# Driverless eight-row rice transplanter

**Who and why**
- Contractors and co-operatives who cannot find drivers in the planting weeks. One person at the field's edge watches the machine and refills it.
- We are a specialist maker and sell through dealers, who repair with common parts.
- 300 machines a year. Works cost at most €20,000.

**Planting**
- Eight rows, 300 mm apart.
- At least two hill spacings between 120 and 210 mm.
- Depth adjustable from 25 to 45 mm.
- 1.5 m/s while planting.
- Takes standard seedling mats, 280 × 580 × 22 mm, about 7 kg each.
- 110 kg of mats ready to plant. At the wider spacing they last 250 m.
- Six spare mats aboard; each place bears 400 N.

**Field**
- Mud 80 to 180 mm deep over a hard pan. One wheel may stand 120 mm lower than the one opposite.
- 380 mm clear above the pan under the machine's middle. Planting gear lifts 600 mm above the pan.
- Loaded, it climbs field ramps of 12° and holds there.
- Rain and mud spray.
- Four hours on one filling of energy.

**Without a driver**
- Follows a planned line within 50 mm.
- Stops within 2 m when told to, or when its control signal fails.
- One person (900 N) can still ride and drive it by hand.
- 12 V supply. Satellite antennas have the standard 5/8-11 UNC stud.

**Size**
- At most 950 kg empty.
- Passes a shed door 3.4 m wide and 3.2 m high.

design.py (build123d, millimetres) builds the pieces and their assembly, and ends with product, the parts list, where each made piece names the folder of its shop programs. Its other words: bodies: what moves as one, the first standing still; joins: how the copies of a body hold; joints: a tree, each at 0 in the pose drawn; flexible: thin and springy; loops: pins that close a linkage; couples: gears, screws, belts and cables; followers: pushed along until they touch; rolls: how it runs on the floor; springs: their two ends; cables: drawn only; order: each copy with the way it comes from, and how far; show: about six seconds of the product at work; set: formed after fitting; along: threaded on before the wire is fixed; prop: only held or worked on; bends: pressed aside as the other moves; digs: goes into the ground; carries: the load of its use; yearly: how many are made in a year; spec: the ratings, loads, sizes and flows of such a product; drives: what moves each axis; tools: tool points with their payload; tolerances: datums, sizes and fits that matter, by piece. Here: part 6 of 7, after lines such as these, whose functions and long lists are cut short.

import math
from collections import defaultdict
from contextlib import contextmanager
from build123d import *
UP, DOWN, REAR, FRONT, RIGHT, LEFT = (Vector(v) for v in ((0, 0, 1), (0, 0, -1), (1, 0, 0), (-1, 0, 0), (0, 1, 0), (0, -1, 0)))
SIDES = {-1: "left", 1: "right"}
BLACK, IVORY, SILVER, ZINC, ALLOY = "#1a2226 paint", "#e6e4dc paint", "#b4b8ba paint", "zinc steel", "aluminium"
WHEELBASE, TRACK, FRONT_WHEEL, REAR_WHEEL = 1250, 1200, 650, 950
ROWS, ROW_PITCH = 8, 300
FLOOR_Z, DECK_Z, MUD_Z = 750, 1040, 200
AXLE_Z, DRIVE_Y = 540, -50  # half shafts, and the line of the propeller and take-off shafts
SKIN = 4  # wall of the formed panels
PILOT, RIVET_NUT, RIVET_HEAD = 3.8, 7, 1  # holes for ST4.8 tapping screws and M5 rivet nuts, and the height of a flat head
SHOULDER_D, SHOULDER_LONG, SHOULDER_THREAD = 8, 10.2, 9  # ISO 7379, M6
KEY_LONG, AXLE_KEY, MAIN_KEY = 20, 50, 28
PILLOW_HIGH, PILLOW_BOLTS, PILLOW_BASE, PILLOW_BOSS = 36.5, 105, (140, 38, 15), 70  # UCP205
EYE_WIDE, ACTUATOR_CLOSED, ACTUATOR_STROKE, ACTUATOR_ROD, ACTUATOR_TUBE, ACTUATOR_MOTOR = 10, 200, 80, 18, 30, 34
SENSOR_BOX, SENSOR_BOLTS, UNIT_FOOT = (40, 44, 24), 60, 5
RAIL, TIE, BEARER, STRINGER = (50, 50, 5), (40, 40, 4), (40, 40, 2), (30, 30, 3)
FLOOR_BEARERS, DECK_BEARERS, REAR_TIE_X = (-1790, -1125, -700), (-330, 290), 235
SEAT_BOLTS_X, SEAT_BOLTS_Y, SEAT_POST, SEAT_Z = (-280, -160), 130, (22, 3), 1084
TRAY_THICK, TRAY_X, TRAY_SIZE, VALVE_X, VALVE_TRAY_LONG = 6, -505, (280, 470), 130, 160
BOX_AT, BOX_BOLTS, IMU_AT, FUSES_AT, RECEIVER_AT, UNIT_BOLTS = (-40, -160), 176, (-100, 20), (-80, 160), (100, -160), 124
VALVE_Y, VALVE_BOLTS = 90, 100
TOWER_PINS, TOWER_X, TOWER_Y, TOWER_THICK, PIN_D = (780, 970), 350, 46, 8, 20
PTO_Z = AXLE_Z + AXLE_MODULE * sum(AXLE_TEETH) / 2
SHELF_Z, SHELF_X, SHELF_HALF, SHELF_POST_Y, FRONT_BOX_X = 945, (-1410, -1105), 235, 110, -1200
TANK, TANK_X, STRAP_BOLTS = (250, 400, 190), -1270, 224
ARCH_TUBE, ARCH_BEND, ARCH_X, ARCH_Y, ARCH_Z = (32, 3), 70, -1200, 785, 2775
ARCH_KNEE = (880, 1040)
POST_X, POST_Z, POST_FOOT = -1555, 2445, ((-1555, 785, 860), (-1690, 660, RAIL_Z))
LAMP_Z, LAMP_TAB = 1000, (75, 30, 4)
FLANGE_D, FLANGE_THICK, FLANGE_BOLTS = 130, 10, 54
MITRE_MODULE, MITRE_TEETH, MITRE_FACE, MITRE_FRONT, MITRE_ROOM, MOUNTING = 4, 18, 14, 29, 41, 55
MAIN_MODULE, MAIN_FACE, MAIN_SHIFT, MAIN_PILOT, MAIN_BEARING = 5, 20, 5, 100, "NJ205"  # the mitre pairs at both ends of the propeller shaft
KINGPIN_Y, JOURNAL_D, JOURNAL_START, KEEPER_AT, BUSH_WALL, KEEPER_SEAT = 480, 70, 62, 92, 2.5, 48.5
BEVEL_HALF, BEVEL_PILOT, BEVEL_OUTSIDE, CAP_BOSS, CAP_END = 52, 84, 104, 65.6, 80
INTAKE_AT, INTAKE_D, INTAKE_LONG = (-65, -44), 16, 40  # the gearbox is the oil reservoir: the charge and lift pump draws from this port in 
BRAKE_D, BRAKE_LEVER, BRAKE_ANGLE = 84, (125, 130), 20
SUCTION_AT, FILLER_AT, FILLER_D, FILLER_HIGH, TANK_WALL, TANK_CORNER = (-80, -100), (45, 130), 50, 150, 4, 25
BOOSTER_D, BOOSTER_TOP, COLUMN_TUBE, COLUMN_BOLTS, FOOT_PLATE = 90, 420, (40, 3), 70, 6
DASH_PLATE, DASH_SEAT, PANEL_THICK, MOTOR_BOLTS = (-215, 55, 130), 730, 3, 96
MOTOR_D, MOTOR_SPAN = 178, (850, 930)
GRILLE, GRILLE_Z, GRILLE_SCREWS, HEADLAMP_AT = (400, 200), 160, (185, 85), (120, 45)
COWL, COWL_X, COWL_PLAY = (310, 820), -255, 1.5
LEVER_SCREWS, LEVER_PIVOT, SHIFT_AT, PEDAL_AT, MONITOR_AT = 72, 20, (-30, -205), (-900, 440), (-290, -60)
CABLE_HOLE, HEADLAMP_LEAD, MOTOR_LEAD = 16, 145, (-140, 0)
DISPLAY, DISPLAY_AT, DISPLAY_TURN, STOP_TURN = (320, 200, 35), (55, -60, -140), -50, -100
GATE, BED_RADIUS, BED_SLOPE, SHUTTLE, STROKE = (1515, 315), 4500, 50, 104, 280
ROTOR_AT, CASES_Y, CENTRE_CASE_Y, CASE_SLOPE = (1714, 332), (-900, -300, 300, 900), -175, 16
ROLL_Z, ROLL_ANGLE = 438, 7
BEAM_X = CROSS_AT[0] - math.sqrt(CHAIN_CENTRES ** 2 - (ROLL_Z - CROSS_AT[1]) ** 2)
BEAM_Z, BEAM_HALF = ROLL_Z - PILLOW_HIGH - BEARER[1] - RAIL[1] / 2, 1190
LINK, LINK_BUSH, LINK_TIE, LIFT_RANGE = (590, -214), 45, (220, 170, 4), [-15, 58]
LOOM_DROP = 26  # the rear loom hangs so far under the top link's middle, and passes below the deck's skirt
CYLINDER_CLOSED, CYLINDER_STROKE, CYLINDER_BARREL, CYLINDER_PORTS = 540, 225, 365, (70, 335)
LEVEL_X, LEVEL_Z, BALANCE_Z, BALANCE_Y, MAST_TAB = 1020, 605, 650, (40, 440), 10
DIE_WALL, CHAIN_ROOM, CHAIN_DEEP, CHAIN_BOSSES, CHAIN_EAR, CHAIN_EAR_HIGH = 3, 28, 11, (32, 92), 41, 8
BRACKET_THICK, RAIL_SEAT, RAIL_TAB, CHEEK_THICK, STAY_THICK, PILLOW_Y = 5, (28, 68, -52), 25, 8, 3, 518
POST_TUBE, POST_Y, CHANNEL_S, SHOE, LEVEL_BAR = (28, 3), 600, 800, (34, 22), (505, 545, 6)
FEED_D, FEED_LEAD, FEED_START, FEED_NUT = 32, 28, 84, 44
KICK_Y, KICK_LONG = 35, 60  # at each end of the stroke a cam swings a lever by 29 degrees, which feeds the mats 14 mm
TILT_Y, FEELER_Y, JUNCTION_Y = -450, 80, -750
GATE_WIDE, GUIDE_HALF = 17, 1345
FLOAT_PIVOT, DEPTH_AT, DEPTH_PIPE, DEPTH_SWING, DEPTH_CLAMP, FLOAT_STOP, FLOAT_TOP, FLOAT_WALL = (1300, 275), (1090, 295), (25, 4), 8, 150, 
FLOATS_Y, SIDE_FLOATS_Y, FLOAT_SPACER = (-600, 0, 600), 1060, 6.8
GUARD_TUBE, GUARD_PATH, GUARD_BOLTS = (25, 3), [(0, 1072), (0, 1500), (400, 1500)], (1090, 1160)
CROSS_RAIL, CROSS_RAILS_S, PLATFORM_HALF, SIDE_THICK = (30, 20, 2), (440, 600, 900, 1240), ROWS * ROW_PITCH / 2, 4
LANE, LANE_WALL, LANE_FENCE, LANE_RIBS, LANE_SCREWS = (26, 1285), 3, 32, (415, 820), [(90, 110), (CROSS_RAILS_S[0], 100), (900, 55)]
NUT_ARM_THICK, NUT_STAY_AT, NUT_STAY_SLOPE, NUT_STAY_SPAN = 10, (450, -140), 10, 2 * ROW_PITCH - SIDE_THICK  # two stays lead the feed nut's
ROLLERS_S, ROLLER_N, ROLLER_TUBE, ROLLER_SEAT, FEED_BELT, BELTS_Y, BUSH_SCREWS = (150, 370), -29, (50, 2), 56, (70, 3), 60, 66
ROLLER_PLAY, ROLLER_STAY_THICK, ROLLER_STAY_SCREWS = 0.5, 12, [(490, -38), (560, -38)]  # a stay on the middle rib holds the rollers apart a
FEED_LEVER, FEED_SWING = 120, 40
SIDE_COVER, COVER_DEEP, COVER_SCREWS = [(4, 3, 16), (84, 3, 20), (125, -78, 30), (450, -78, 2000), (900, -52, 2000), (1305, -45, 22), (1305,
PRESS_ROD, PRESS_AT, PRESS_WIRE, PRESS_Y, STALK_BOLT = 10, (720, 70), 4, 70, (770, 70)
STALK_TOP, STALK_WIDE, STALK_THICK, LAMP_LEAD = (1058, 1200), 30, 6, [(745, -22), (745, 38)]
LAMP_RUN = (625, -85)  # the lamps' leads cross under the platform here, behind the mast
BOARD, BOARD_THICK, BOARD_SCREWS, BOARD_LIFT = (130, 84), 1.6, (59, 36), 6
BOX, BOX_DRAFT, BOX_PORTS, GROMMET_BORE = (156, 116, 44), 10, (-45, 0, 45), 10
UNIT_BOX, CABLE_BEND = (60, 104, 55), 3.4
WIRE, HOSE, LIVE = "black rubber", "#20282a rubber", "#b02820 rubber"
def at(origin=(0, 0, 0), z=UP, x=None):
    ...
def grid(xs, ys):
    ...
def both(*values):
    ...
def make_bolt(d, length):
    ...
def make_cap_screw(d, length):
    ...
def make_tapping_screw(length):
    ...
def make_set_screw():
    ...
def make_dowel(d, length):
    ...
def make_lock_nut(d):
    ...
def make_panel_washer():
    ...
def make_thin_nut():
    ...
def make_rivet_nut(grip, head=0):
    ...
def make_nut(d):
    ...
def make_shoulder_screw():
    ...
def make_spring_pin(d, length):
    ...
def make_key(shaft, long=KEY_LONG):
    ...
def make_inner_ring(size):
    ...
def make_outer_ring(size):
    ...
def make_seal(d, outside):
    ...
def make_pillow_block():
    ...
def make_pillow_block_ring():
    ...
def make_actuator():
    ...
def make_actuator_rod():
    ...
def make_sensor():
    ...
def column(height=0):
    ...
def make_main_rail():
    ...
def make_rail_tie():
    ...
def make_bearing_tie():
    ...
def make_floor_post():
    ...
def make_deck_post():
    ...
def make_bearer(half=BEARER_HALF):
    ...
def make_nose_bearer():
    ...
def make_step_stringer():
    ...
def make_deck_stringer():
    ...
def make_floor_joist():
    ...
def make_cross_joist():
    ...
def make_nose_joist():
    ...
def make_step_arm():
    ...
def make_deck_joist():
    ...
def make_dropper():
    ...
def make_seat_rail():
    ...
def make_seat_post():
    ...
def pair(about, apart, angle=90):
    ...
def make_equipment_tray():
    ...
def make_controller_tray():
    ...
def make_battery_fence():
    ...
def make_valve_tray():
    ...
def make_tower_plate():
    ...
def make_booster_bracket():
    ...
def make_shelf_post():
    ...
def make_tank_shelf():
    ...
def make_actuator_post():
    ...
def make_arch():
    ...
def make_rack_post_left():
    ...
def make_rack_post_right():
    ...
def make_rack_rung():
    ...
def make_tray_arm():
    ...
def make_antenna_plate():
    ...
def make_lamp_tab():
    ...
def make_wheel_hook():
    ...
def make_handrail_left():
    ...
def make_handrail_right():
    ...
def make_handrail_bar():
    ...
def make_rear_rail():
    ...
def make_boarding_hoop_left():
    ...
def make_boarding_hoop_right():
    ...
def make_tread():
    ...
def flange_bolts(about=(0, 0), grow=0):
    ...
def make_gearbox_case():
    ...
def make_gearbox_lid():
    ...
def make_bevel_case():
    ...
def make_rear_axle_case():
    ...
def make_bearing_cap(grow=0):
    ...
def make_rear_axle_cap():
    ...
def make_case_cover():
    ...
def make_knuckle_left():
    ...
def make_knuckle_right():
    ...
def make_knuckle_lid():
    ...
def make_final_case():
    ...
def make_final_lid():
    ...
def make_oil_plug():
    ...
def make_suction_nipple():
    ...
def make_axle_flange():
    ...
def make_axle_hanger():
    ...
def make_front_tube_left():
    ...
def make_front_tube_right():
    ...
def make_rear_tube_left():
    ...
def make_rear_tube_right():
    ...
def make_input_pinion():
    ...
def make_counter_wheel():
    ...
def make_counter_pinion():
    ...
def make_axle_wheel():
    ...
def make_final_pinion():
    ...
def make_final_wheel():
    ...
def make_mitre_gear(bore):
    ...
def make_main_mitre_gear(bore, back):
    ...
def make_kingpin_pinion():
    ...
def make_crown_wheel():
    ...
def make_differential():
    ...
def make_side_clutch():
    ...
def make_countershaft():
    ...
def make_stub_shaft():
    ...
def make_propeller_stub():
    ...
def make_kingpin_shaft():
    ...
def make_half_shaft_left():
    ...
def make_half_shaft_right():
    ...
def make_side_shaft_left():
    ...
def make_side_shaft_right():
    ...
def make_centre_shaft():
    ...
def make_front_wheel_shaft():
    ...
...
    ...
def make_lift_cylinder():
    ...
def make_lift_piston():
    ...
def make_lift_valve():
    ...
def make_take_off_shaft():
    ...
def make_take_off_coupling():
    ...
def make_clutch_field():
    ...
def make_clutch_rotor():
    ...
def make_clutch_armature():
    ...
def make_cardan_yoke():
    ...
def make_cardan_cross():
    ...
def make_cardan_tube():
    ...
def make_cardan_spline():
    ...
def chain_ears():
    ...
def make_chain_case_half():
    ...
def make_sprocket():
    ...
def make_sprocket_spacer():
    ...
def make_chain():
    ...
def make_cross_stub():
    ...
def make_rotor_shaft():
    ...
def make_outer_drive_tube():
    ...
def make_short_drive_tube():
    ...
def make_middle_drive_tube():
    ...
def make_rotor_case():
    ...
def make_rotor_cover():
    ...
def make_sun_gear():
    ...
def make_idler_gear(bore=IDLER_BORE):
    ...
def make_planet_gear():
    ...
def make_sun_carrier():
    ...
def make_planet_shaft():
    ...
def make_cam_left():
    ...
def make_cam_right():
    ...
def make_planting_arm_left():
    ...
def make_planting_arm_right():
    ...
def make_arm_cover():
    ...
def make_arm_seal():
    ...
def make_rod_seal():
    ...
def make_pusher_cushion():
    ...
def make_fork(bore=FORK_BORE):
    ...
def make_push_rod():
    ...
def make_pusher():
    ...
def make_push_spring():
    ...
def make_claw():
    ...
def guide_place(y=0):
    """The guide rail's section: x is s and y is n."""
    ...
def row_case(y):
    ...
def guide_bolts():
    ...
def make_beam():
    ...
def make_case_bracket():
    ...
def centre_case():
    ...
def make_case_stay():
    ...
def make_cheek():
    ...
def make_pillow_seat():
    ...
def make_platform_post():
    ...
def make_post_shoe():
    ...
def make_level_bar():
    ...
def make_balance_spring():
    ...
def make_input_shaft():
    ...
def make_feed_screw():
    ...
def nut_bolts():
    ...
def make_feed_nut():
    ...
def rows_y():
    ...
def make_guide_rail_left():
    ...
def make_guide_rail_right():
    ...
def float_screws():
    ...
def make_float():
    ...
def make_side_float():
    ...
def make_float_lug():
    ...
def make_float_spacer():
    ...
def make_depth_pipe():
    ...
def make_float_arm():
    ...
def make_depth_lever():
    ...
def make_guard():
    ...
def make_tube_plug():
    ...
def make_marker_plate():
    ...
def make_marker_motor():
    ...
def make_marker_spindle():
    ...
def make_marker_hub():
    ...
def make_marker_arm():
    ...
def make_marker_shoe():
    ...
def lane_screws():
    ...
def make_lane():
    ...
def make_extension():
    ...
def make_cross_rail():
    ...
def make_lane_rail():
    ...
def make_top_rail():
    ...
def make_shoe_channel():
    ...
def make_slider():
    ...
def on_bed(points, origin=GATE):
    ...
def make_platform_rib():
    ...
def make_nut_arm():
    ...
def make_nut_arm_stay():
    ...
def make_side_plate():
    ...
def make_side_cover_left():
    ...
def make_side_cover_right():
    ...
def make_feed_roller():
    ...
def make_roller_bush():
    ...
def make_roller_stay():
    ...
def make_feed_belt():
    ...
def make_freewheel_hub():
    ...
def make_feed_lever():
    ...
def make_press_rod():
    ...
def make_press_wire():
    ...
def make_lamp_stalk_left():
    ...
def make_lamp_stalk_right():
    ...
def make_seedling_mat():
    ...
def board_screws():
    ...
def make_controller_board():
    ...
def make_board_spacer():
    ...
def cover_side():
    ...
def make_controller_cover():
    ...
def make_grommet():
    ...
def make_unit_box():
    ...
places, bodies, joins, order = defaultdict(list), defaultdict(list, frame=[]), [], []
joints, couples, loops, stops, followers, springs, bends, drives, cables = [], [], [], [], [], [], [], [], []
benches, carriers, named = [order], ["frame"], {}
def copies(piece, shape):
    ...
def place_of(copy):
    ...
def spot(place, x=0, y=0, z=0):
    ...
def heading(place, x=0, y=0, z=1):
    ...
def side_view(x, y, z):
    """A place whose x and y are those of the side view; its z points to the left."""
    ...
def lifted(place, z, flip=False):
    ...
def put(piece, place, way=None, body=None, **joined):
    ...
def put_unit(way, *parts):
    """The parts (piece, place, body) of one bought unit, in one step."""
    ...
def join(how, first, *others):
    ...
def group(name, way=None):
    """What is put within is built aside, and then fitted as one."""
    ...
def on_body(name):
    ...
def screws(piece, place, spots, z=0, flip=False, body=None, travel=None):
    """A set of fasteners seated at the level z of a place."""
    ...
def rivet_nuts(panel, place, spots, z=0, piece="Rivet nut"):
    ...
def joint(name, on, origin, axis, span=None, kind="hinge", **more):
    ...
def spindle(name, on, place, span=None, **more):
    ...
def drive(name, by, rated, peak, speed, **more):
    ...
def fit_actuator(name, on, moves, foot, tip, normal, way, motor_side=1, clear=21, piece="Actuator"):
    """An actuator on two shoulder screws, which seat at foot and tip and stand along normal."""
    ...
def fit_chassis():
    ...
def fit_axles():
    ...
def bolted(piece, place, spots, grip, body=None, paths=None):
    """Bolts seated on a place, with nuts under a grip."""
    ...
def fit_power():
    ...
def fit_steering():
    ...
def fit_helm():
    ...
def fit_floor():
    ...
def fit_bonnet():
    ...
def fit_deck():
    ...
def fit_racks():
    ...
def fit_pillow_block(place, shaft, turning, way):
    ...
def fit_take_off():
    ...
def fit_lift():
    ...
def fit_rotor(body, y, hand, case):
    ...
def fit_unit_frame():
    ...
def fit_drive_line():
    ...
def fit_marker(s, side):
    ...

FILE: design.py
def fit_unit():
    centre, top = Vector(BEAM_X, 0, ROLL_Z), Pos(BEAM_X, 0, BEAM_Z + RAIL[1] / 2)
    with on_body("planting unit"), group("planting unit", REAR * 700):
        fit_unit_frame()
        with group("drive line", Vector(300, 0, 95)):
            fit_drive_line()
        for s in SIDES:
            screws("Bolt M10x30", at(centre, RIGHT * s, FRONT * s), flange_bolts()[2:], BEVEL_HALF + FLANGE_THICK + CHEEK_THICK)
        bolted("Bolt M6x30", lifted(centre_case(), CHAIN_EAR_HIGH + STAY_THICK), chain_ears()[-1:], 2 * CHAIN_EAR_HIGH + STAY_THICK)
        for y in CASES_Y:
            bolted("Bolt M6x30", lifted(row_case(y), CHAIN_EAR_HIGH + BRACKET_THICK), chain_ears()[:2], 2 * CHAIN_EAR_HIGH + BRACKET_THICK)
        with group("feed screw", [RIGHT * 36, UP * 100]):
            feed = named["feed"] = put_unit(None, ("Feed screw", at(centre, RIGHT, DOWN), "feed screw"), ("Feed nut", side_view(BEAM_X, ROW_PITCH + SHUTTLE, ROLL_Z), "shuttle"))
            fit_pillow_block(side_view(BEAM_X, PILLOW_Y, ROLL_Z), feed[0], "feed screw", -60)
        bolted("Bolt M10x70", Pos(BEAM_X, PILLOW_Y, ROLL_Z - PILLOW_HIGH + PILLOW_BASE[2]), pair((0, 0), PILLOW_BOLTS, 0), BEARER[1] + PILLOW_BASE[2])
        for piece, seat in (("Tilt sensor", top * Pos(0, TILT_Y)), ("Float sensor", lifted(top * Pos(0, FEELER_Y), -RAIL[1], True))):
            named[piece] = put(piece, seat, 30)
            screws("Cap screw M5x10", seat, pair((0, 0), SENSOR_BOLTS), UNIT_FOOT)
        fit_box("Junction box", "unit box", top * Pos(0, JUNCTION_Y))
        for s, side in SIDES.items():
            guard = put("Guard", at((BEAM_X, 0, BEAM_Z - (RAIL[1] + GUARD_TUBE[0]) / 2), UP * s, REAR), RIGHT * (s * 200))
            put("Tube plug", place_of(guard) * at(GUARD_PATH[-1], REAR), 20, press=guard)
            bolted("Bolt M8x90", top, grid([0], [s * y for y in GUARD_BOLTS]), RAIL[1] + GUARD_TUBE[0])
            fit_marker(s, side)
        fit_platform()
        for k, y in enumerate(CASES_Y):
            for s in SIDES:
                fit_rotor(f"rotor {k + 1}", y, s, named[f"rotor {k + 1}"][s])
    screws("Bolt M10x16", Pos(centre), [(-KEEPER_AT, 0)], KEEPER_SEAT, body="mast", travel=40)
    joint("planting unit", "mast", centre + FRONT * KEEPER_AT, REAR, [-ROLL_ANGLE, ROLL_ANGLE], after={"lift": 0, "rear wheel left": 0})
    tip = Vector(LEVEL_X, 0, LEVEL_Z)
    drive("planting unit", fit_actuator("roll", "planting unit", "mast", tip + LEFT * (ACTUATOR_CLOSED + ACTUATOR_STROKE / 2), tip, REAR, [REAR * 40, LEFT * 1400], -1, piece="Levelling actuator"), 320, 330, 5, brake=True)
    for s in SIDES:
        ends = [Vector(LEVEL_X, s * y, BALANCE_Z) for y in BALANCE_Y]
        spring = put("Balance spring", at(ends[0] + REAR * 5, RIGHT * s, REAR), [REAR * 20, RIGHT * (s * 1400)], "mast")
        for end, body in zip(ends, ("mast", "planting unit")):
            put("Shoulder screw", at(end, REAR), 40, body)
        springs.append({"copy": spring, "from": ["mast", list(ends[0] + REAR * 5)], "to": ["planting unit", list(ends[1] + REAR * 5)]})


def fit_floats():
    for k, y in enumerate(sorted((*FLOATS_Y, *both(SIDE_FLOATS_Y)))):
        pivot, body = Pos(FLOAT_PIVOT[0], y, FLOAT_PIVOT[1]), f"float {k + 1}"
        arm, pins = pivot * at((0, -0.2, 0), RIGHT, REAR), [(-FLOAT_STOP, 0), (0, 0)]
        with on_body(body), group(body, DOWN * 150):
            rivet_nuts(put("Float" if y in FLOATS_Y else "Side float", pivot), pivot, float_screws(), FLOAT_TOP, "Float rivet nut")
            put("Float lug", lifted(pivot, FLOAT_TOP + RIVET_HEAD), 30)
            screws("Cap screw M5x16", pivot, float_screws(), FLOAT_TOP + RIVET_HEAD + FLOAT_WALL)
        screws("Float spacer", arm, pins, SHOULDER_LONG - FLOAT_SPACER, body="depth", travel=10)
        screws("Shoulder screw", arm, pins, body="depth", travel=21)
        joint(body, "depth", pivot.position, LEFT, [-3, DEPTH_SWING], holds_by="load")


def fit_platform_frame():
    across = lambda s: bed_place(s, SHUTTLE, -LANE_WALL - 0.05 - CROSS_RAIL[1] / 2) * Rot(90, 0, 0)
    cheek = lambda y: side_view(GATE[0], SHUTTLE + y, GATE[1])
    first = put("Side plate", cheek(-PLATFORM_HALF))
    rails = [put(piece, across(s), 50, weld=first) for piece, s in zip(("Cross rail", "Cross rail", "Lane rail", "Top rail", "Shoe channel"), (*CROSS_RAILS_S, CHANNEL_S))]
    slider = put("Slider", guide_place(SHUTTLE), 50, weld=first)
    ribs = [put("Platform rib", cheek(y), DOWN * 60, weld=rails) for y in (-3 * ROW_PITCH, ROW_PITCH - NUT_ARM_THICK - NUT_STAY_SPAN, 3 * ROW_PITCH)]
    arm = put("Nut arm", side_view(BEAM_X, SHUTTLE + ROW_PITCH, ROLL_Z), DOWN * 60, weld=rails)
    for s, rib in zip(SIDES, ribs[1:]):
        foot = bed_place(NUT_STAY_AT[0], SHUTTLE + ROW_PITCH - NUT_ARM_THICK * (s < 0), NUT_STAY_AT[1])
        put("Nut arm stay", foot * Rot(0, 0, 180 * (s < 0)) * Rot(90 - NUT_STAY_SLOPE, 0, 0), DOWN * 60, weld=[arm, rib])
    put("Side plate", cheek(PLATFORM_HALF + SIDE_THICK), RIGHT * 50, weld=[*rails, slider])
    put("Roller stay", lifted(place_of(ribs[1]), SIDE_THICK), 30)
    screws("Tapping screw 13", place_of(ribs[1]), on_bed(ROLLER_STAY_SCREWS), flip=True)


def fit_mat_feed():
    low, high = (bed_place(s, SHUTTLE, ROLLER_N).position for s in ROLLERS_S)
    aim = (Vector(BEAM_X, SHUTTLE, ROLL_Z) - high).rotate(Axis.Y, -4)
    belts = [put("Feed belt", at(low + RIGHT * (lane + y), LEFT, high - low), REAR * 100 + UP * 100) for lane in rows_y() for y in both(BELTS_Y)]
    hubs = []
    for s, side in SIDES.items():
        seat, body = at(high + RIGHT * (ROW_PITCH + s * KICK_Y), RIGHT, aim), f"feed lever {side}"
        hubs.append(put_unit(aim, ("Freewheel hub", seat, "mat feed"), ("Feed lever", seat, body)))
        spindle(body, "shuttle", seat, [0, FEED_SWING], holds_by=hubs[-1])
        followers.append({"joint": body, "between": [hubs[-1][1], named["feed"][0]], "toward": -1})
    rollers = [put("Feed roller", at(centre, RIGHT), 2 * PLATFORM_HALF + 50, body) for centre, body in ((low, "idle roller"), (high, "mat feed"))]
    join("press", rollers[1], *[hub for hub, _ in hubs])  # locked by the hubs' set screws
    for seat in [at(centre + RIGHT * (s * PLATFORM_HALF), RIGHT * s, REAR) for s in SIDES for centre in (low, high)]:
        put("Roller bush", seat, 30)  # the rollers are sawn to suit the welded frame, for 1 mm of end play
        screws("Tapping screw 13", seat, pair((0, 0), BUSH_SCREWS), 2 * SIDE_THICK)
    joint("mat feed", "shuttle", high, RIGHT, holds_by=hubs[0])
    joint("idle roller", "shuttle", low, RIGHT)
    couples.append({"follows": "idle roller", "drive": "mat feed", "between": rollers, "belt": belts[0]})


def fit_platform():
    normal = heading(bed_place(CHANNEL_S))
    with on_body("shuttle"), group("seedling platform", normal * 400):
        fit_platform_frame()
        fit_mat_feed()
        for y in rows_y():
            put("Lane", bed_place(sum(LANE) / 2, SHUTTLE + y), 100)
            put("Extension", bed_place(CROSS_RAILS_S[-1], SHUTTLE + y), 50)
            for s, across in lane_screws():
                screws("Tapping screw 13", bed_place(s, SHUTTLE + y), [(0, across)], LANE_WALL * (s == CROSS_RAILS_S[-1]))
        with group("mat press", normal * 100):
            rod = put("Press rod", bed_place(PRESS_AT[0], SHUTTLE, PRESS_AT[1]) * Rot(90, 0, 0))
            for y in rows_y():
                put("Press wire", bed_place(sum(LANE) / 2, SHUTTLE + y), -30, weld=rod)
        for s, side in SIDES.items():
            face = SHUTTLE + s * (PLATFORM_HALF + SIDE_THICK)
            wall, spots = at((GATE[0], face, GATE[1]), RIGHT * s, REAR), lambda points: [(x, -s * y) for x, y in on_bed(points)]
            put(f"Side cover {side}", wall, 50)
            screws("Cap screw M4x40", wall, spots(COVER_SCREWS), COVER_DEEP)
            put(f"Lamp stalk {side}", at((STALK_TOP[0], face + s * STALK_THICK, STALK_TOP[1]), LEFT * s, REAR * s), -60)
            screws("Bolt M6x20", wall, spots([PRESS_AT]), STALK_THICK)
            bolted("Bolt M6x20", lifted(wall, STALK_THICK), spots([STALK_BOLT]), STALK_THICK + SIDE_THICK)
            foot = Pos(STALK_TOP[0], face - s * (1.5 * STALK_THICK + 29), STALK_TOP[1])
            named[f"rear lamp {side}"] = put("Work lamp", foot, 30)
            screws("Bolt M8x20", foot, [(0, 0)], -STALK_THICK, True)
            put(f"Guide rail {side}", guide_place(), RIGHT * (s * GUIDE_HALF), "planting unit")
    for s, y in guide_bolts():
        put("Bolt M8x16", guide_place(y) * at((s, RAIL_SEAT[2] - BRACKET_THICK, 0), LEFT), 18)
    screws("Bolt M8x20", place_of(named["feed"][1]), nut_bolts(), NUT_ARM_THICK, body="shuttle")
    joint("shuttle", "planting unit", spot(guide_place(), 55, -12), RIGHT, [-STROKE / 2 - SHUTTLE, STROKE / 2 - SHUTTLE], "slide")
    couples.append({"follows": "shuttle", "drive": "feed screw", "ratio": -FEED_LEAD / 360, "between": named["feed"][::-1], "unit": True})  # one stroke; at each end the follower takes the other groove and runs back


def load_seedlings():
    for y in rows_y():
        put("Seedling mat", bed_place(sum(LANE) / 2, SHUTTLE + y), heading(bed_place(ROLLERS_S[0]), LANE[1], 0, 0), "shuttle")


def fit_box(piece, name, seat, apart=UNIT_BOLTS):
    named[name] = put(piece, seat, 30)
    screws("Cap screw M5x10", seat, pair((0, 0), apart), UNIT_FOOT, travel=60)


def fit_controls():
    tray = lifted(place_of(named["tray"]), TRAY_THICK)
    seat = tray * Pos(*BOX_AT)
    screws("Board spacer", seat, board_screws(), travel=20)
    put("Controller board", lifted(seat, BOARD_LIFT), 30)
    screws("Cap screw M3x12", seat, board_screws(), BOARD_LIFT + BOARD_THICK)
    with group("controller cover", UP * 60):
        named["controller"] = put("Controller cover", seat)
        screws("Grommet", seat * cover_side(), grid(BOX_PORTS, [0]), travel=12)
    screws("Cap screw M5x10", seat, pair((0, 0), BOX_BOLTS, 0), SKIN)
    fit_box("Fuse box", "fuses", tray * Pos(*FUSES_AT))
    fit_box("Receiver", "receiver", tray * Pos(*RECEIVER_AT))
    fit_box("Inertial unit", "attitude", tray * Pos(*IMU_AT), SENSOR_BOLTS)
    fit_box("Junction box", "front box", at((FRONT_BOX_X, 0, SHELF_Z), DOWN, REAR))


def lay(d, finish, *way):
    """A cable or hose round corner points; a name among them says which body carries those that follow."""
    body, stations = "frame", []
    for entry in way:
        if isinstance(entry, str):
            body = entry
        else:
            stations.append((body, Vector(entry)))
    legs, through = [(b - a).normalized() for (_, a), (_, b) in zip(stations, stations[1:])], []
    for (body, point), before, after in zip(stations, legs[:1] + legs, legs + legs[-1:]):
        cut = CABLE_BEND * d * (before - after).length / (before + after).length
        through += [[body, list(point - before * cut), list(before)]] * (cut > 1) + [[body, list(point + after * cut), list(after)]]
    cables.append({"d": d, "finish": finish, "through": through})


def socket(name, x, y, z):
    return spot(place_of(named[name]), x, y, z)


def lay_supply():
    face, end = UNIT_BOX[0] / 2, UNIT_BOX[1] / 2
    lay(10, LIVE, (-503, 190, 850), (-556, 190, 850), (-556, 190, 735), (-640, 184, 735), (-680, 184, 660), (-1330, 184, 660), (-1372, 145, 745), (-1412, 145, 745))  # starter and alternator
    lay(10, WIRE, (-503, 10, 850), (-556, 10, 850), (-556, 10, 735), (-640, 60, 735), (-680, 170, 648), (-1100, 184, 648), (-1352, 184, 648), (-1405, 145, 700), (-1455, 145, 700))  # engine earth
    lay(6, LIVE, (-495, 182, 852), (-495, 150, 852), (-575, 150, 830), socket("fuses", 10, -10, UNIT_BOX[2]))
    lay(6, WIRE, (-495, 18, 852), (-495, 50, 852), (-552, 50, 852), (-575, 125, 760), socket("fuses", 10, -35, UNIT_BOX[2]))
    ports = [[socket("controller", x, y, z) for y, z in ((BOARD[1] / 2 - 6, 18.4), (90, 28))] for x in BOX_PORTS]
    lay(8, WIRE, *ports[0], (-590, -20, 682), (-565, 70, 682), socket("fuses", 20, -end, 43))  # controller: supply, CAN and stop loop
    lay(7, WIRE, *ports[1], (-450, -70, 700), (-40, -70, 700), (20, VALVE_Y, 694), (VALVE_X - 75, VALVE_Y, 694))  # lift valve
    lay(6, WIRE, *ports[2], (180, -78, 672), (240, -140, 650), (326, -140, 640), (326, DRIVE_Y - 30, PTO_Z - 20))  # planting clutch
    lay(5, WIRE, socket("attitude", 0, 21, 16), socket("fuses", -20, -end, 16))
    lay(5, WIRE, socket("receiver", 0, 0, UNIT_BOX[2]), (-405, -160, 725), (-600, -60, 725), (-600, 125, 725), socket("fuses", -15, -35, UNIT_BOX[2]))
    lay(5, WIRE, (*PEDAL_AT, FLOOR_Z), (*PEDAL_AT, 686), (-605, PEDAL_AT[1], 686), socket("fuses", -20, end, 47))
    for x, y in cowl_levers():
        lay(5, WIRE, (COWL_X + x, y, SEAT_Z), (COWL_X + x, y, 760), (-590, y, 760), (-590, 165 + y / 20, 760), socket("fuses", -5, 5 + y / 20, UNIT_BOX[2]))
    lay(12, WIRE, socket("fuses", -face, -20, 40), (-1075, 140, 679), (-1075, 140, 770), (-1090, 40, 830), (FRONT_BOX_X, 30, 830), socket("front box", 0, -30, UNIT_BOX[2]))  # front loom


def lay_front():
    rear, front, z, top = FRONT_BOX_X + UNIT_BOX[0] / 2, FRONT_BOX_X - UNIT_BOX[0] / 2, SHELF_Z - 30, DASH_SEAT + SKIN + PANEL_THICK
    dash = lambda x, y, height: spot(column(height), x, y)
    riser = lambda y: [(rear, y, z), (-1085, y, z), (-1085, y, 1000), dash(MOTOR_LEAD[0], y, 600)]
    lay(8, WIRE, *riser(0), dash(*MOTOR_LEAD, 888), dash(-MOTOR_D / 2 - 14, 0, 888))
    for y, height, device in ((-12, 700, MONITOR_AT), (-24, 690, SHIFT_AT)):
        lay(6, WIRE, *riser(y), dash(MOTOR_LEAD[0], y, height), dash(*device, height), dash(*device, top))
    lay(5, WIRE, (rear, -40, z), (-1125, -40, z), (-1125, 0, 860), dash(8 - BOOSTER_D / 2, 0, 360))  # steering angle sensor
    for s, name in zip(SIDES, ("speed", "brake")):
        motor = place_of(bodies[f"{name} actuator"][0])
        lay(6, WIRE, (front, s * 40, z), (-1310, s * 40, z), f"{name} actuator", spot(motor, 165, ACTUATOR_MOTOR), spot(motor, 120, ACTUATOR_MOTOR))
    lay(8, WIRE, (front, 0, z - 12), (-1340, 0, z - 12), (-1380, 0, 875), (-1417.5, 0, 875))  # fuel solenoid, starter solenoid and engine sensors
    lay(5, WIRE, (FRONT_BOX_X, 0, SHELF_Z - UNIT_BOX[2]), (FRONT_BOX_X, 0, 800), (-WHEELBASE, 125, 800), (-WHEELBASE, 125, PTO_Z + BRAKE_D / 2))  # speed sensor
    for s in SIDES:
        lamp = Pos(0, 0, FLOOR_Z) * grille_seat() * Pos(-s * HEADLAMP_LEAD, HEADLAMP_AT[1])
        lay(5, WIRE, (front, 20 + 4 * s, z + 12), (-1430, 120 + 4 * s, z + 12), (-1430, 120 + 4 * s, 1110), (-1690, s * HEADLAMP_LEAD, 1110), spot(lamp, z=-40), spot(lamp, z=PANEL_THICK))


def lay_arch():
    def down_the_leg(s, k, z):
        """Down the arch's leg, through the step, and in along the floor bearer to the main rail."""
        inner, y, foot, low = (ARCH_X + 6 * k, s * (ARCH_Y - 22)), s * (ARCH_Y + 6 * k - 3), FLOOR_BEARERS[1] + 28, 656 + 6 * k
        return [(*inner, z), (*inner, 1460), (ARCH_X + 28, inner[1], 1400), (ARCH_X + 22, y, 1340), (ARCH_X + 22, y, ARCH_KNEE[1] + 6), (foot, y, ARCH_KNEE[0] + 6), (foot, y, low), (foot, s * 265, low)]

    for s, side in SIDES.items():
        mast, face = socket(f"antenna plate {side}", 0, 0, 0), socket("receiver", 10 * s, -UNIT_BOX[1] / 2, 45)
        lay(5, WIRE, mast + (18, 0, 17), mast + (110, 0, 17), *down_the_leg(s, -1, POST_Z - 30), (-800, s * 265, 650), (-760, s * 250, face.Z), *[(-760, -265, face.Z)] * (s > 0), (face.X, -265, face.Z), face)  # antenna
        lamp = socket(f"lamp tab {side}", LAMP_TAB[0] - LAMP_TAB[1] / 2, 0, 22)
        lay(5, WIRE, lamp + LEFT * (11 * s), lamp + LEFT * (45 * s), (-1590, s * 745, 850), (-1690, s * 625, 642), (-1690, s * 275, 642), (-1370, s * 275, 642), (-1370, s * 25, 690), (-1370, s * 25, 860), (FRONT_BOX_X - 18, s * 25, 860),
            socket("front box", -18, -s * 25, UNIT_BOX[2]))  # work lamp
    tab = place_of(named["display tab"]) * Pos(LAMP_TAB[0] - LAMP_TAB[1] / 2, 0)
    screen, button = tab * Rot(0, 0, DISPLAY_TURN) * Pos(DISPLAY_AT), tab * Rot(0, 0, STOP_TURN) * Pos(44, -28, 26)
    for k, start in enumerate(([mast + (45, 0, -40), mast + (110, 0, -40)], [screen.position, spot(screen, -30)], [button.position, spot(button, 0, -25)])):  # radio, display, stop button
        face = socket("fuses", 10 * k, UNIT_BOX[1] / 2, 17 + 6 * k)
        lay(5, WIRE, *start, *down_the_leg(1, k, start[0].Z - 60), (face.X, 265, face.Z), face)


def lay_unit():
    link = lambda share: (TOWER_X + share * LINK[0], -125, TOWER_PINS[1] + share * LINK[1] - LOOM_DROP)
    face, end, unit = UNIT_BOX[0] / 2, UNIT_BOX[1] / 2, "planting unit"
    lay(12, WIRE, socket("fuses", -15, 35, UNIT_BOX[2]), (-600, 195, 790), (-540, 275, 790), (-250, 275, 790), (200, -125, 900), (300, -125, 900), "top link", link(0.3), link(0.85), "mast", (970, -125, 600), (970, -125, 470),
        unit, (1090, -260, 390), socket("unit box", -83, 0, 28), socket("unit box", -face, 0, 28))  # rear loom
    lay(5, WIRE, unit, socket("unit box", 0, end, 16), socket("Tilt sensor", 0, -21, 16))
    lay(5, WIRE, unit, socket("unit box", -face, 30, 10), (1095, JUNCTION_Y + 30, 362), (1095, FEELER_Y, 362), socket("Float sensor", -50, 0, 14), socket("Float sensor", -19, 0, 14))
    motor = place_of(bodies["roll actuator"][0])
    lay(6, WIRE, unit, socket("unit box", -15, 30, UNIT_BOX[2]), socket("unit box", -15, 30, 110), (1080, -330, 560), "roll actuator", spot(motor, 36, ACTUATOR_MOTOR, -55), spot(motor, 36, ACTUATOR_MOTOR, -18))
    for s, side in SIDES.items():
        marker = place_of(named[f"marker motor {side}"])
        lay(6, WIRE, unit, socket("unit box", 10, s * end, 42), socket("unit box", 10, s * (end + 40), 42), *[(1085, -540, 362), (1085, 960, 362)] * (s > 0), spot(marker, 90 * s, 100, -27), spot(marker, 26 * s, 100, -27))
        lead = lambda k, out: bed_place(LAMP_LEAD[k][0], SHUTTLE + s * (PLATFORM_HALF + out), LAMP_LEAD[k][1]).position
        lamp = socket(f"rear lamp {side}", 0, -11 * s, 20)
        lay(4, WIRE, unit, socket("unit box", 5, 8 * s - 15, UNIT_BOX[2]), socket("unit box", 5, 8 * s - 15, 110), "shuttle", *[bed_place(LAMP_RUN[0], SHUTTLE + y, LAMP_RUN[1]).position for y in (JUNCTION_Y + s * 40, s * 1000)],
            lead(0, -40), lead(0, 22), lead(1, 22), lead(1, -30), bed_place(780, SHUTTLE + s * (PLATFORM_HALF - 30), 110).position, lamp + LEFT * (25 * s), lamp)


def lay_hoses():
    fuel = socket("tank", *SUCTION_AT, 0)
    lay(10, HOSE, fuel + UP * 15, fuel + UP * (TANK[2] + 42), (-1430, -180, 1183), (-1435, -180, 960), (-1445, -130, 875), (-1445, -60, 875))  # diesel to the injection pump
    for y, z in ((170, 775), (165, 1025)):
        lay(20, HOSE, (-1643, y, z), (-1668, 250, z))  # coolant
    lay(22, HOSE, socket("intake", 0, 0, INTAKE_LONG), socket("intake", 0, 0, 175), (-1322, -262, 676))  # gearbox to pump
    port = lambda y: spot(column(BOOSTER_TOP - 60), 42, y)
    lay(12, HOSE, (-1281, -215, 716), (-1215, -215, 716), (-1165, -188, 688), (port(0).X, -188, 688), port(-188), port(-30))  # pump to booster
    lay(12, HOSE, port(30), port(110), (port(0).X, 110, 570), (-250, 150, 590), (-150, 180, 668), (VALVE_X - 18, 180, 668), (VALVE_X - 18, VALVE_Y + 38, 668))  # booster to valve
    lay(12, HOSE, (VALVE_X - 18, VALVE_Y - 38, 690), (VALVE_X - 18, -150, 690), (-150, -150, 668), (-250, -150, 600), (-740, -150, 570), (-1040, -188, 660), (-1175, -188, 660), (-1215, -250, 716), (-1281, -250, 716))  # return
    ram = place_of(bodies["lift cylinder"][0])
    for x, y in zip(CYLINDER_PORTS, both(15)):
        lay(10, HOSE, (VALVE_X + y, VALVE_Y - 20, 721), (VALVE_X + y, VALVE_Y - 20, 850 + y), (270, y, 860 + y), "lift cylinder", spot(ram, x, 92), spot(ram, x, 43))


for stage in (fit_chassis, fit_controls, fit_axles, fit_power, fit_take_off, fit_lift, fit_floor, fit_steering, fit_bonnet, fit_helm, fit_deck, fit_unit, fit_floats, fit_racks, load_seedlings,
              lay_supply, lay_front, lay_arch, lay_unit, lay_hoses):
    stage()

if __name__ == "__main__":
    assembly = Compound(children=[
        *copies("Bolt M6x12", make_bolt(6, 12)),  # Bolt M6x12
        *copies("Bolt M6x16", make_bolt(6, 16)),  # Bolt M6x16
        *copies("Bolt M6x20", make_bolt(6, 20)),  # Bolt M6x20
        *copies("Bolt M6x25", make_bolt(6, 25)),  # Bolt M6x25
        *copies("Bolt M6x30", make_bolt(6, 30)),  # Bolt M6x30
        *copies("Bolt M8x16", make_bolt(8, 16)),  # Bolt M8x16
        *copies("Bolt M8x20", make_bolt(8, 20)),  # Bolt M8x20
        *copies("Bolt M8x25", make_bolt(8, 25)),  # Bolt M8x25
        *copies("Bolt M8x90", make_bolt(8, 90)),  # Bolt M8x90
        *copies("Bolt M8x100", make_bolt(8, 100)),  # Bolt M8x100
        *copies("Bolt M10x16", make_bolt(10, 16)),  # Bolt M10x16
        *copies("Bolt M10x20", make_bolt(10, 20)),  # Bolt M10x20
        *copies("Bolt M10x25", make_bolt(10, 25)),  # Bolt M10x25
        *copies("Bolt M10x30", make_bolt(10, 30)),  # Bolt M10x30
        *copies("Bolt M10x60", make_bolt(10, 60)),  # Bolt M10x60
        *copies("Bolt M10x70", make_bolt(10, 70)),  # Bolt M10x70
        *copies("Bolt M10x120", make_bolt(10, 120)),  # Bolt M10x120
        *copies("Bolt M12x25", make_bolt(12, 25)),  # Bolt M12x25
        *copies("Bolt M12x75", make_bolt(12, 75)),  # Bolt M12x75
        *copies("Cap screw M3x12", make_cap_screw(3, 12)),  # Cap screw M3x12
        *copies("Cap screw M4x8", make_cap_screw(4, 8)),  # Cap screw M4x8

        *copies("Cap screw M4x10", make_cap_screw(4, 10)),  # Cap screw M4x10
        *copies("Cap screw M4x40", make_cap_screw(4, 40)),  # Cap screw M4x40
        *copies("Cap screw M5x10", make_cap_screw(5, 10)),  # Cap screw M5x10
        *copies("Cap screw M5x12", make_cap_screw(5, 12)),  # Cap screw M5x12
        *copies("Cap screw M5x16", make_cap_screw(5, 16)),  # Cap screw M5x16
        *copies("Cap screw M5x20", make_cap_screw(5, 20)),  # Cap screw M5x20
        *copies("Tapping screw 13", make_tapping_screw(13)),  # Tapping screw 13
        *copies("Tapping screw 32", make_tapping_screw(32)),  # Tapping screw 32
        *copies("Set screw", make_set_screw()),  # Set screw
        *copies("Dowel 6x20", make_dowel(6, 20)),  # Dowel 6x20
        *copies("Dowel 10x26", make_dowel(10, 26)),  # Dowel 10x26
        *copies("Nut M6", make_lock_nut(6)),  # Nut M6
        *copies("Nut M8", make_lock_nut(8)),  # Nut M8
        *copies("Nut M10", make_lock_nut(10)),  # Nut M10
        *copies("Panel washer", make_panel_washer()),  # Panel washer
        *copies("Thin nut M12", make_thin_nut()),  # Thin nut M12
        *copies("Rivet nut", make_rivet_nut(SKIN)),  # Rivet nut
        *copies("Float rivet nut", make_rivet_nut(FLOAT_WALL, RIVET_HEAD)),  # Float rivet nut
        *copies("Weld nut", make_nut(12)),  # Weld nut
        *copies("Shoulder screw", make_shoulder_screw()),  # Shoulder screw
        *copies("Spring pin 4x20", make_spring_pin(4, 20)),  # Spring pin 4x20
        *copies("Spring pin 6x32", make_spring_pin(6, 32)),  # Spring pin 6x32
        *copies("Key 6", make_key(20)),  # Key 6
        *copies("Key 8", make_key(25)),  # Key 8
        *copies("Key 8x28", make_key(25, MAIN_KEY)),  # Key 8x28
        *copies("Key 10", make_key(35)),  # Key 10
        *copies("Key 10x50", make_key(35, AXLE_KEY)),  # Key 10x50
        *copies("Inner ring 6901", make_inner_ring(6901)),  # Inner ring 6901
        *copies("Inner ring 6004", make_inner_ring(6004)),  # Inner ring 6004
        *copies("Inner ring 6205", make_inner_ring(6205)),  # Inner ring 6205
        *copies("Inner ring 6007", make_inner_ring(6007)),  # Inner ring 6007
        *copies("Inner ring NJ205", make_inner_ring(MAIN_BEARING)),  # Inner ring NJ205
        *copies("Outer ring 6901", make_outer_ring(6901)),  # Outer ring 6901
        *copies("Outer ring 6004", make_outer_ring(6004)),  # Outer ring 6004
        *copies("Outer ring 6205", make_outer_ring(6205)),  # Outer ring 6205
        *copies("Outer ring 6007", make_outer_ring(6007)),  # Outer ring 6007
        *copies("Outer ring NJ205", make_outer_ring(MAIN_BEARING)),  # Outer ring NJ205
        *copies("Seal 20x35", make_seal(20, 35)),  # Seal 20x35
        *copies("Seal 25x40", make_seal(25, 40)),  # Seal 25x40
        *copies("Seal 25x52", make_seal(25, 52)),  # Seal 25x52
        *copies("Seal 28x40", make_seal(28, 40)),  # Seal 28x40
        *copies("Seal 35x52", make_seal(35, 52)),  # Seal 35x52
        *copies("Pillow block", make_pillow_block()),  # Pillow block
        *copies("Pillow block ring", make_pillow_block_ring()),  # Pillow block ring
        *copies("Actuator", make_actuator()),  # Actuator
        *copies("Levelling actuator", make_actuator()),  # Levelling actuator
        *copies("Actuator rod", make_actuator_rod()),  # Actuator rod
        *copies("Levelling actuator rod", make_actuator_rod()),  # Levelling actuator rod
        *copies("Inertial unit", make_sensor()),  # Inertial unit
        *copies("Tilt sensor", make_sensor()),  # Tilt sensor
        *copies("Float sensor", make_sensor()),  # Float sensor
        *copies("Main rail", make_main_rail()),  # Main rail
        *copies("Rail tie", make_rail_tie()),  # Rail tie
        *copies("Bearing tie", make_bearing_tie()),  # Bearing tie
        *copies("Floor post", make_floor_post()),  # Floor post
        *copies("Deck post", make_deck_post()),  # Deck post
        *copies("Bearer", make_bearer()),  # Bearer
        *copies("Nose bearer", make_nose_bearer()),  # Nose bearer
        *copies("Step stringer", make_step_stringer()),  # Step stringer
        *copies("Deck stringer", make_deck_stringer()),  # Deck stringer
        *copies("Floor joist", make_floor_joist()),  # Floor joist
        *copies("Cross joist", make_cross_joist()),  # Cross joist
        *copies("Nose joist", make_nose_joist()),  # Nose joist
        *copies("Step arm", make_step_arm()),  # Step arm
        *copies("Deck joist", make_deck_joist()),  # Deck joist
        *copies("Dropper", make_dropper()),  # Dropper
        *copies("Seat rail", make_seat_rail()),  # Seat rail
        *copies("Seat post", make_seat_post()),  # Seat post
        *copies("Equipment tray", make_equipment_tray()),  # Equipment tray
        *copies("Controller tray", make_controller_tray()),  # Controller tray
        *copies("Battery fence", make_battery_fence()),  # Battery fence
        *copies("Valve tray", make_valve_tray()),  # Valve tray
        *copies("Tower plate", make_tower_plate()),  # Tower plate
        *copies("Booster bracket", make_booster_bracket()),  # Booster bracket
        *copies("Shelf post", make_shelf_post()),  # Shelf post
        *copies("Tank shelf", make_tank_shelf()),  # Tank shelf
        *copies("Actuator post", make_actuator_post()),  # Actuator post
        *copies("Arch", make_arch()),  # Arch
        *copies("Rack post left", make_rack_post_left()),  # Rack post left
        *copies("Rack post right", make_rack_post_right()),  # Rack post right
        *copies("Rack rung", make_rack_rung()),  # Rack rung
        *copies("Tray arm", make_tray_arm()),  # Tray arm
        *copies("Antenna plate", make_antenna_plate()),  # Antenna plate
        *copies("Lamp tab", make_lamp_tab()),  # Lamp tab
        *copies("Wheel hook", make_wheel_hook()),  # Wheel hook
        *copies("Handrail left", make_handrail_left()),  # Handrail left
        *copies("Handrail right", make_handrail_right()),  # Handrail right
        *copies("Handrail bar", make_handrail_bar()),  # Handrail bar
        *copies("Rear rail", make_rear_rail()),  # Rear rail
        *copies("Boarding hoop left", make_boarding_hoop_left()),  # Boarding hoop left
        *copies("Boarding hoop right", make_boarding_hoop_right()),  # Boarding hoop right
        *copies("Tread", make_tread()),  # Tread
        *copies("Gearbox case", make_gearbox_case()),  # Gearbox case
        *copies("Gearbox lid", make_gearbox_lid()),  # Gearbox lid
        *copies("Bevel case", make_bevel_case()),  # Bevel case
        *copies("Bearing cap", make_bearing_cap()),  # Bearing cap
        *copies("Rear axle case", make_rear_axle_case()),  # Rear axle case
        *copies("Rear axle cap", make_rear_axle_cap()),  # Rear axle cap
        *copies("Case cover", make_case_cover()),  # Case cover
        *copies("Knuckle left", make_knuckle_left()),  # Knuckle left
        *copies("Knuckle right", make_knuckle_right()),  # Knuckle right
        *copies("Knuckle lid", make_knuckle_lid()),  # Knuckle lid
        *copies("Final case", make_final_case()),  # Final case
        *copies("Final lid", make_final_lid()),  # Final lid
        *copies("Oil plug", make_oil_plug()),  # Oil plug
        *copies("Breather plug", make_oil_plug()),  # Breather plug
        *copies("Suction nipple", make_suction_nipple()),  # Suction nipple
        *copies("Axle flange", make_axle_flange()),  # Axle flange
        *copies("Axle hanger", make_axle_hanger()),  # Axle hanger
        *copies("Front tube left", make_front_tube_left()),  # Front tube left
        *copies("Front tube right", make_front_tube_right()),  # Front tube right
        *copies("Rear tube left", make_rear_tube_left()),  # Rear tube left
        *copies("Rear tube right", make_rear_tube_right()),  # Rear tube right
        *copies("Input pinion", make_input_pinion()),  # Input pinion
        *copies("Counter wheel", make_counter_wheel()),  # Counter wheel
        *copies("Counter pinion", make_counter_pinion()),  # Counter pinion
        *copies("Axle wheel", make_axle_wheel()),  # Axle wheel
        *copies("Final pinion", make_final_pinion()),  # Final pinion
        *copies("Final wheel", make_final_wheel()),  # Final wheel
        *copies("Mitre gear", make_mitre_gear(25)),  # Mitre gear
        *copies("Main mitre gear", make_main_mitre_gear(25, MOUNTING + MAIN_SHIFT)),  # Main mitre gear
        *copies("Axle mitre gear", make_main_mitre_gear(35, MOUNTING)),  # Axle mitre gear
        *copies("Kingpin pinion", make_kingpin_pinion()),  # Kingpin pinion
        *copies("Crown wheel", make_crown_wheel()),  # Crown wheel
        *copies("Differential", make_differential()),  # Differential
        *copies("Side clutch", make_side_clutch()),  # Side clutch
        *copies("Countershaft", make_countershaft()),  # Countershaft
        *copies("Stub shaft", make_stub_shaft()),  # Stub shaft
        *copies("Propeller stub", make_propeller_stub()),  # Propeller stub
        *copies("Kingpin shaft", make_kingpin_shaft()),  # Kingpin shaft
        *copies("Half shaft left", make_half_shaft_left()),  # Half shaft left
        *copies("Half shaft right", make_half_shaft_right()),  # Half shaft right
        *copies("Side shaft left", make_side_shaft_left()),  # Side shaft left
        *copies("Side shaft right", make_side_shaft_right()),  # Side shaft right
        *copies("Centre shaft", make_centre_shaft()),  # Centre shaft
        *copies("Front wheel shaft", make_front_wheel_shaft()),  # Front wheel shaft
        *copies("Rear wheel shaft", make_rear_wheel_shaft()),  # Rear wheel shaft
        *copies("Circlip", make_circlip()),  # Circlip
        *copies("Axle spacer", make_axle_spacer()),  # Axle spacer
        *copies("Final spacer", make_final_spacer()),  # Final spacer
        *copies("Journal bush", make_journal_bush()),  # Journal bush
        *copies("Shaft sleeve", make_shaft_sleeve()),  # Shaft sleeve
        *copies("Propeller tube", make_propeller_tube()),  # Propeller tube
        *copies("Wheel hub", make_wheel_hub()),  # Wheel hub
        *copies("End washer", make_end_washer()),  # End washer
        *copies("Front rim", make_front_rim()),  # Front rim
        *copies("Rear rim", make_rear_rim()),  # Rear rim
        *copies("Front spoke", make_front_spoke()),  # Front spoke
        *copies("Rear spoke", make_rear_spoke()),  # Rear spoke
        *copies("Front gusset", make_front_gusset()),  # Front gusset
        *copies("Rear gusset", make_rear_gusset()),  # Rear gusset
        *copies("Front tyre", make_front_tyre()),  # Front tyre
        *copies("Rear tyre", make_rear_tyre()),  # Rear tyre
        *copies("Pitman arm", make_pitman_arm()),  # Pitman arm
        *copies("Tie rod", make_tie_rod()),  # Tie rod
        *copies("Rod end socket", make_rod_end_socket()),  # Rod end socket
        *copies("Rod end stud", make_rod_end_stud()),  # Rod end stud
        *copies("Engine", make_engine()),  # Engine
        *copies("Crankshaft", make_crankshaft()),  # Crankshaft
        *copies("Engine mount", make_engine_mount()),  # Engine mount
        *copies("Radiator", make_radiator()),  # Radiator
        *copies("Muffler", make_muffler()),  # Muffler
        *copies("Engine pulley", make_engine_pulley()),  # Engine pulley
        *copies("Pump pulley", make_pump_pulley()),  # Pump pulley
        *copies("Drive belt", make_drive_belt()),  # Drive belt
        *copies("Tensioner", make_tensioner()),  # Tensioner
        *copies("Tensioner idler", make_tensioner_idler()),  # Tensioner idler
        *copies("Hydrostat", make_hydrostat()),  # Hydrostat
        *copies("Hydrostat input", make_hydrostat_input()),  # Hydrostat input
        *copies("Hydrostat output", make_hydrostat_output()),  # Hydrostat output
        *copies("Trunnion lever", make_trunnion_lever()),  # Trunnion lever
        *copies("Brake", make_brake()),  # Brake
        *copies("Brake discs", make_brake_discs()),  # Brake discs
        *copies("Brake lever", make_brake_lever()),  # Brake lever
        *copies("Fuel tank", make_fuel_tank()),  # Fuel tank
        *copies("Fuel cap", make_fuel_cap()),  # Fuel cap
        *copies("Tank strap", make_tank_strap()),  # Tank strap
        *copies("Battery strap", make_battery_strap()),  # Battery strap
        *copies("Tie bolt", make_tie_bolt()),  # Tie bolt
        *copies("Battery", make_battery()),  # Battery
        *copies("Booster", make_booster()),  # Booster
        *copies("Booster output", make_booster_output()),  # Booster output
        *copies("Booster input", make_booster_input()),  # Booster input
        *copies("Column shaft", make_column_shaft()),  # Column shaft
        *copies("Column foot", make_column_foot()),  # Column foot
        *copies("Column tube", make_column_tube()),  # Column tube
        *copies("Dash plate", make_dash_plate()),  # Dash plate
        *copies("Steering motor", make_steering_motor()),  # Steering motor
        *copies("Steering rotor", make_steering_rotor()),  # Steering rotor
        *copies("Steering wheel", make_steering_wheel()),  # Steering wheel
        *copies("Spare steering wheel", make_steering_wheel()),  # Spare steering wheel
        *copies("Floor", make_floor()),  # Floor
        *copies("Floor mat", make_floor_mat()),  # Floor mat
        *copies("Bonnet", make_bonnet()),  # Bonnet
        *copies("Grille", make_grille()),  # Grille
        *copies("Headlamp", make_headlamp()),  # Headlamp
        *copies("Console", make_console()),  # Console
        *copies("Dash", make_dash()),  # Dash
        *copies("Dash panel", make_dash_panel()),  # Dash panel
        *copies("Monitor", make_monitor()),  # Monitor
        *copies("Deck", make_deck()),  # Deck
        *copies("Battery hatch", make_battery_hatch()),  # Battery hatch
        *copies("Seat cowl", make_seat_cowl()),  # Seat cowl
        *copies("Cowl buffer", make_cowl_buffer()),  # Cowl buffer
        *copies("Seat", make_seat()),  # Seat
        *copies("Lever base", make_lever_base()),  # Lever base
        *copies("Pedal base", make_lever_base()),  # Pedal base
        *copies("Shift lever", make_shift_lever()),  # Shift lever
        *copies("Cowl lever", make_cowl_lever()),  # Cowl lever
        *copies("Brake pedal", make_brake_pedal()),  # Brake pedal
        *copies("Side step", make_side_step()),  # Side step
        *copies("Rack tray", make_rack_tray()),  # Rack tray
        *copies("Centre marker", make_centre_marker()),  # Centre marker
        *copies("Marker tip", make_marker_tip()),  # Marker tip
        *copies("Antenna", make_antenna()),  # Antenna
        *copies("Antenna nut", make_antenna_nut()),  # Antenna nut
        *copies("Radio", make_radio()),  # Radio
        *copies("Display", make_display()),  # Display
        *copies("Stop button", make_stop_button()),  # Stop button
        *copies("Work lamp", make_work_lamp()),  # Work lamp
        *copies("Link bar", make_link_bar()),  # Link bar
        *copies("Link eye", make_link_eye()),  # Link eye
        *copies("Link bush", make_link_bush()),  # Link bush
        *copies("Link tie", make_link_tie()),  # Link tie
        *copies("Link pin", make_link_pin()),  # Link pin
        *copies("Mast plate", make_mast_plate()),  # Mast plate
        *copies("Mast tab", make_mast_tab()),  # Mast tab
        *copies("Roll housing", make_roll_housing()),  # Roll housing
        *copies("Lift cylinder", make_lift_cylinder()),  # Lift cylinder
        *copies("Lift piston", make_lift_piston()),  # Lift piston
        *copies("Lift valve", make_lift_valve()),  # Lift valve
        *copies("Take-off shaft", make_take_off_shaft()),  # Take-off shaft
        *copies("Take-off coupling", make_take_off_coupling()),  # Take-off coupling
        *copies("Clutch field", make_clutch_field()),  # Clutch field
        *copies("Clutch rotor", make_clutch_rotor()),  # Clutch rotor
        *copies("Clutch armature", make_clutch_armature()),  # Clutch armature
        *copies("Cardan yoke", make_cardan_yoke()),  # Cardan yoke
        *copies("Cardan cross", make_cardan_cross()),  # Cardan cross
        *copies("Cardan tube", make_cardan_tube()),  # Cardan tube
        *copies("Cardan spline", make_cardan_spline()),  # Cardan spline
        *copies("Chain case half", make_chain_case_half()),  # Chain case half
        *copies("Sprocket", make_sprocket()),  # Sprocket
        *copies("Sprocket spacer", make_sprocket_spacer()),  # Sprocket spacer
        *copies("Chain", make_chain()),  # Chain
        *copies("Cross stub", make_cross_stub()),  # Cross stub
        *copies("Rotor shaft", make_rotor_shaft()),  # Rotor shaft
        *copies("Outer drive tube", make_outer_drive_tube()),  # Outer drive tube
        *copies("Short drive tube", make_short_drive_tube()),  # Short drive tube
        *copies("Middle drive tube", make_middle_drive_tube()),  # Middle drive tube
        *copies("Rotor case", make_rotor_case()),  # Rotor case
        *copies("Rotor cover", make_rotor_cover()),  # Rotor cover
        *copies("Sun gear", make_sun_gear()),  # Sun gear
        *copies("Idler gear", make_idler_gear()),  # Idler gear
        *copies("Planet gear", make_planet_gear()),  # Planet gear
        *copies("Sun carrier", make_sun_carrier()),  # Sun carrier
        *copies("Planet shaft", make_planet_shaft()),  # Planet shaft
        *copies("Cam left", make_cam_left()),  # Cam left
        *copies("Cam right", make_cam_right()),  # Cam right
        *copies("Planting arm left", make_planting_arm_left()),  # Planting arm left
        *copies("Planting arm right", make_planting_arm_right()),  # Planting arm right
        *copies("Arm cover", make_arm_cover()),  # Arm cover
        *copies("Arm seal", make_arm_seal()),  # Arm seal
        *copies("Rod seal", make_rod_seal()),  # Rod seal
        *copies("Pusher cushion", make_pusher_cushion()),  # Pusher cushion
        *copies("Fork", make_fork()),  # Fork
        *copies("Push rod", make_push_rod()),  # Push rod
        *copies("Pusher", make_pusher()),  # Pusher
        *copies("Push spring", make_push_spring()),  # Push spring
        *copies("Claw", make_claw()),  # Claw
        *copies("Beam", make_beam()),  # Beam
        *copies("Case bracket", make_case_bracket()),  # Case bracket
        *copies("Case stay", make_case_stay()),  # Case stay
        *copies("Cheek", make_cheek()),  # Cheek
        *copies("Pillow seat", make_pillow_seat()),  # Pillow seat
        *copies("Platform post", make_platform_post()),  # Platform post
        *copies("Post shoe", make_post_shoe()),  # Post shoe
        *copies("Level bar", make_level_bar()),  # Level bar
        *copies("Balance spring", make_balance_spring()),  # Balance spring
        *copies("Input shaft", make_input_shaft()),  # Input shaft
        *copies("Feed screw", make_feed_screw()),  # Feed screw
        *copies("Feed nut", make_feed_nut()),  # Feed nut
        *copies("Guide rail left", make_guide_rail_left()),  # Guide rail left
        *copies("Guide rail right", make_guide_rail_right()),  # Guide rail right
        *copies("Float", make_float()),  # Float
        *copies("Side float", make_side_float()),  # Side float
        *copies("Float lug", make_float_lug()),  # Float lug
        *copies("Float spacer", make_float_spacer()),  # Float spacer
        *copies("Depth pipe", make_depth_pipe()),  # Depth pipe
        *copies("Float arm", make_float_arm()),  # Float arm
        *copies("Depth lever", make_depth_lever()),  # Depth lever
        *copies("Guard", make_guard()),  # Guard
        *copies("Tube plug", make_tube_plug()),  # Tube plug
        *copies("Marker plate", make_marker_plate()),  # Marker plate
        *copies("Marker motor", make_marker_motor()),  # Marker motor
        *copies("Marker spindle", make_marker_spindle()),  # Marker spindle
        *copies("Marker hub", make_marker_hub()),  # Marker hub
        *copies("Marker arm", make_marker_arm()),  # Marker arm
        *copies("Marker shoe", make_marker_shoe()),  # Marker shoe
        *copies("Lane", make_lane()),  # Lane
        *copies("Extension", make_extension()),  # Extension
        *copies("Cross rail", make_cross_rail()),  # Cross rail
        *copies("Lane rail", make_lane_rail()),  # Lane rail
        *copies("Top rail", make_top_rail()),  # Top rail
        *copies("Shoe channel", make_shoe_channel()),  # Shoe channel
        *copies("Slider", make_slider()),  # Slider
        *copies("Platform rib", make_platform_rib()),  # Platform rib
        *copies("Nut arm", make_nut_arm()),  # Nut arm
        *copies("Nut arm stay", make_nut_arm_stay()),  # Nut arm stay
        *copies("Side plate", make_side_plate()),  # Side plate
        *copies("Side cover left", make_side_cover_left()),  # Side cover left
        *copies("Side cover right", make_side_cover_right()),  # Side cover right
        *copies("Feed roller", make_feed_roller()),  # Feed roller
        *copies("Roller bush", make_roller_bush()),  # Roller bush
        *copies("Roller stay", make_roller_stay()),  # Roller stay
        *copies("Feed belt", make_feed_belt()),  # Feed belt
        *copies("Freewheel hub", make_freewheel_hub()),  # Freewheel hub
        *copies("Feed lever", make_feed_lever()),  # Feed lever
        *copies("Press rod", make_press_rod()),  # Press rod
        *copies("Press wire", make_press_wire()),  # Press wire
        *copies("Lamp stalk left", make_lamp_stalk_left()),  # Lamp stalk left
        *copies("Lamp stalk right", make_lamp_stalk_right()),  # Lamp stalk right
        *copies("Seedling mat", make_seedling_mat()),  # Seedling mat
        *copies("Controller board", make_controller_board()),  # Controller board
        *copies("Board spacer", make_board_spacer()),  # Board spacer
        *copies("Controller cover", make_controller_cover()),  # Controller cover
        *copies("Grommet", make_grommet()),  # Grommet
        *copies("Fuse box", make_unit_box()),  # Fuse box
        *copies("Junction box", make_unit_box()),  # Junction box
        *copies("Receiver", make_unit_box()),  # Receiver
    ])

product = {
    "name": "Driverless eight-row rice transplanter",
    "yearly": 300,
    "pieces": {
        "Bolt M6x12": {"bought": "ISO4017 M6x12"},
        "Bolt M6x16": {"bought": "ISO4017 M6x16"},
        "Bolt M6x20": {"bought": "ISO4017 M6x20"},
        "Bolt M6x25": {"bought": "ISO4017 M6x25"},
        "Bolt M6x30": {"bought": "ISO4017 M6x30"},
        "Bolt M8x16": {"bought": "ISO4017 M8x16"},
        "Bolt M8x20": {"bought": "ISO4017 M8x20"},
        "Bolt M8x25": {"bought": "ISO4017 M8x25"},
        "Bolt M8x90": {"bought": "ISO4017 M8x90"},
        "Bolt M8x100": {"bought": "ISO4017 M8x100"},
        "Bolt M10x16": {"bought": "ISO4017 M10x16"},
        "Bolt M10x20": {"bought": "ISO4017 M10x20"},
        "Bolt M10x25": {"bought": "ISO4017 M10x25"},
        "Bolt M10x30": {"bought": "ISO4017 M10x30"},
        "Bolt M10x60": {"bought": "ISO4017 M10x60"},
        "Bolt M10x70": {"bought": "ISO4017 M10x70"},
        "Bolt M10x120": {"bought": "ISO4017 M10x120"},
        "Bolt M12x25": {"bought": "ISO4017 M12x25"},
        "Bolt M12x75": {"bought": "ISO4017 M12x75"},
        "Cap screw M3x12": {"bought": "ISO4762 M3x12"},
        "Cap screw M4x8": {"bought": "ISO4762 M4x8"},
        "Cap screw M4x10": {"bought": "ISO4762 M4x10"},
        "Cap screw M4x40": {"bought": "ISO4762 M4x40"},
        "Cap screw M5x10": {"bought": "ISO4762 M5x10"},
        "Cap screw M5x12": {"bought": "ISO4762 M5x12"},
        "Cap screw M5x16": {"bought": "ISO4762 M5x16"},
        "Cap screw M5x20": {"bought": "ISO4762 M5x20"},
        "Tapping screw 13": {"bought": "TAPPING 4.8x13"},
        "Tapping screw 32": {"bought": "TAPPING 4.8x32"},
        "Set screw": {"bought": "ISO4026 M8x10"},
        "Dowel 6x20": {"bought": "ISO2338 6x20"},
        "Dowel 10x26": {"bought": "ISO2338 10x26"},
        "Nut M6": {"bought": "ISO7040 M6"},
        "Nut M8": {"bought": "ISO7040 M8"},
        "Nut M10": {"bought": "ISO7040 M10"},
        "Panel washer": {"bought": "large washer ISO 7093, M6", "material": "steel", "finish": ZINC, "grams": 2.8},
        "Thin nut M12": {"bought": "ISO4035 M12"},
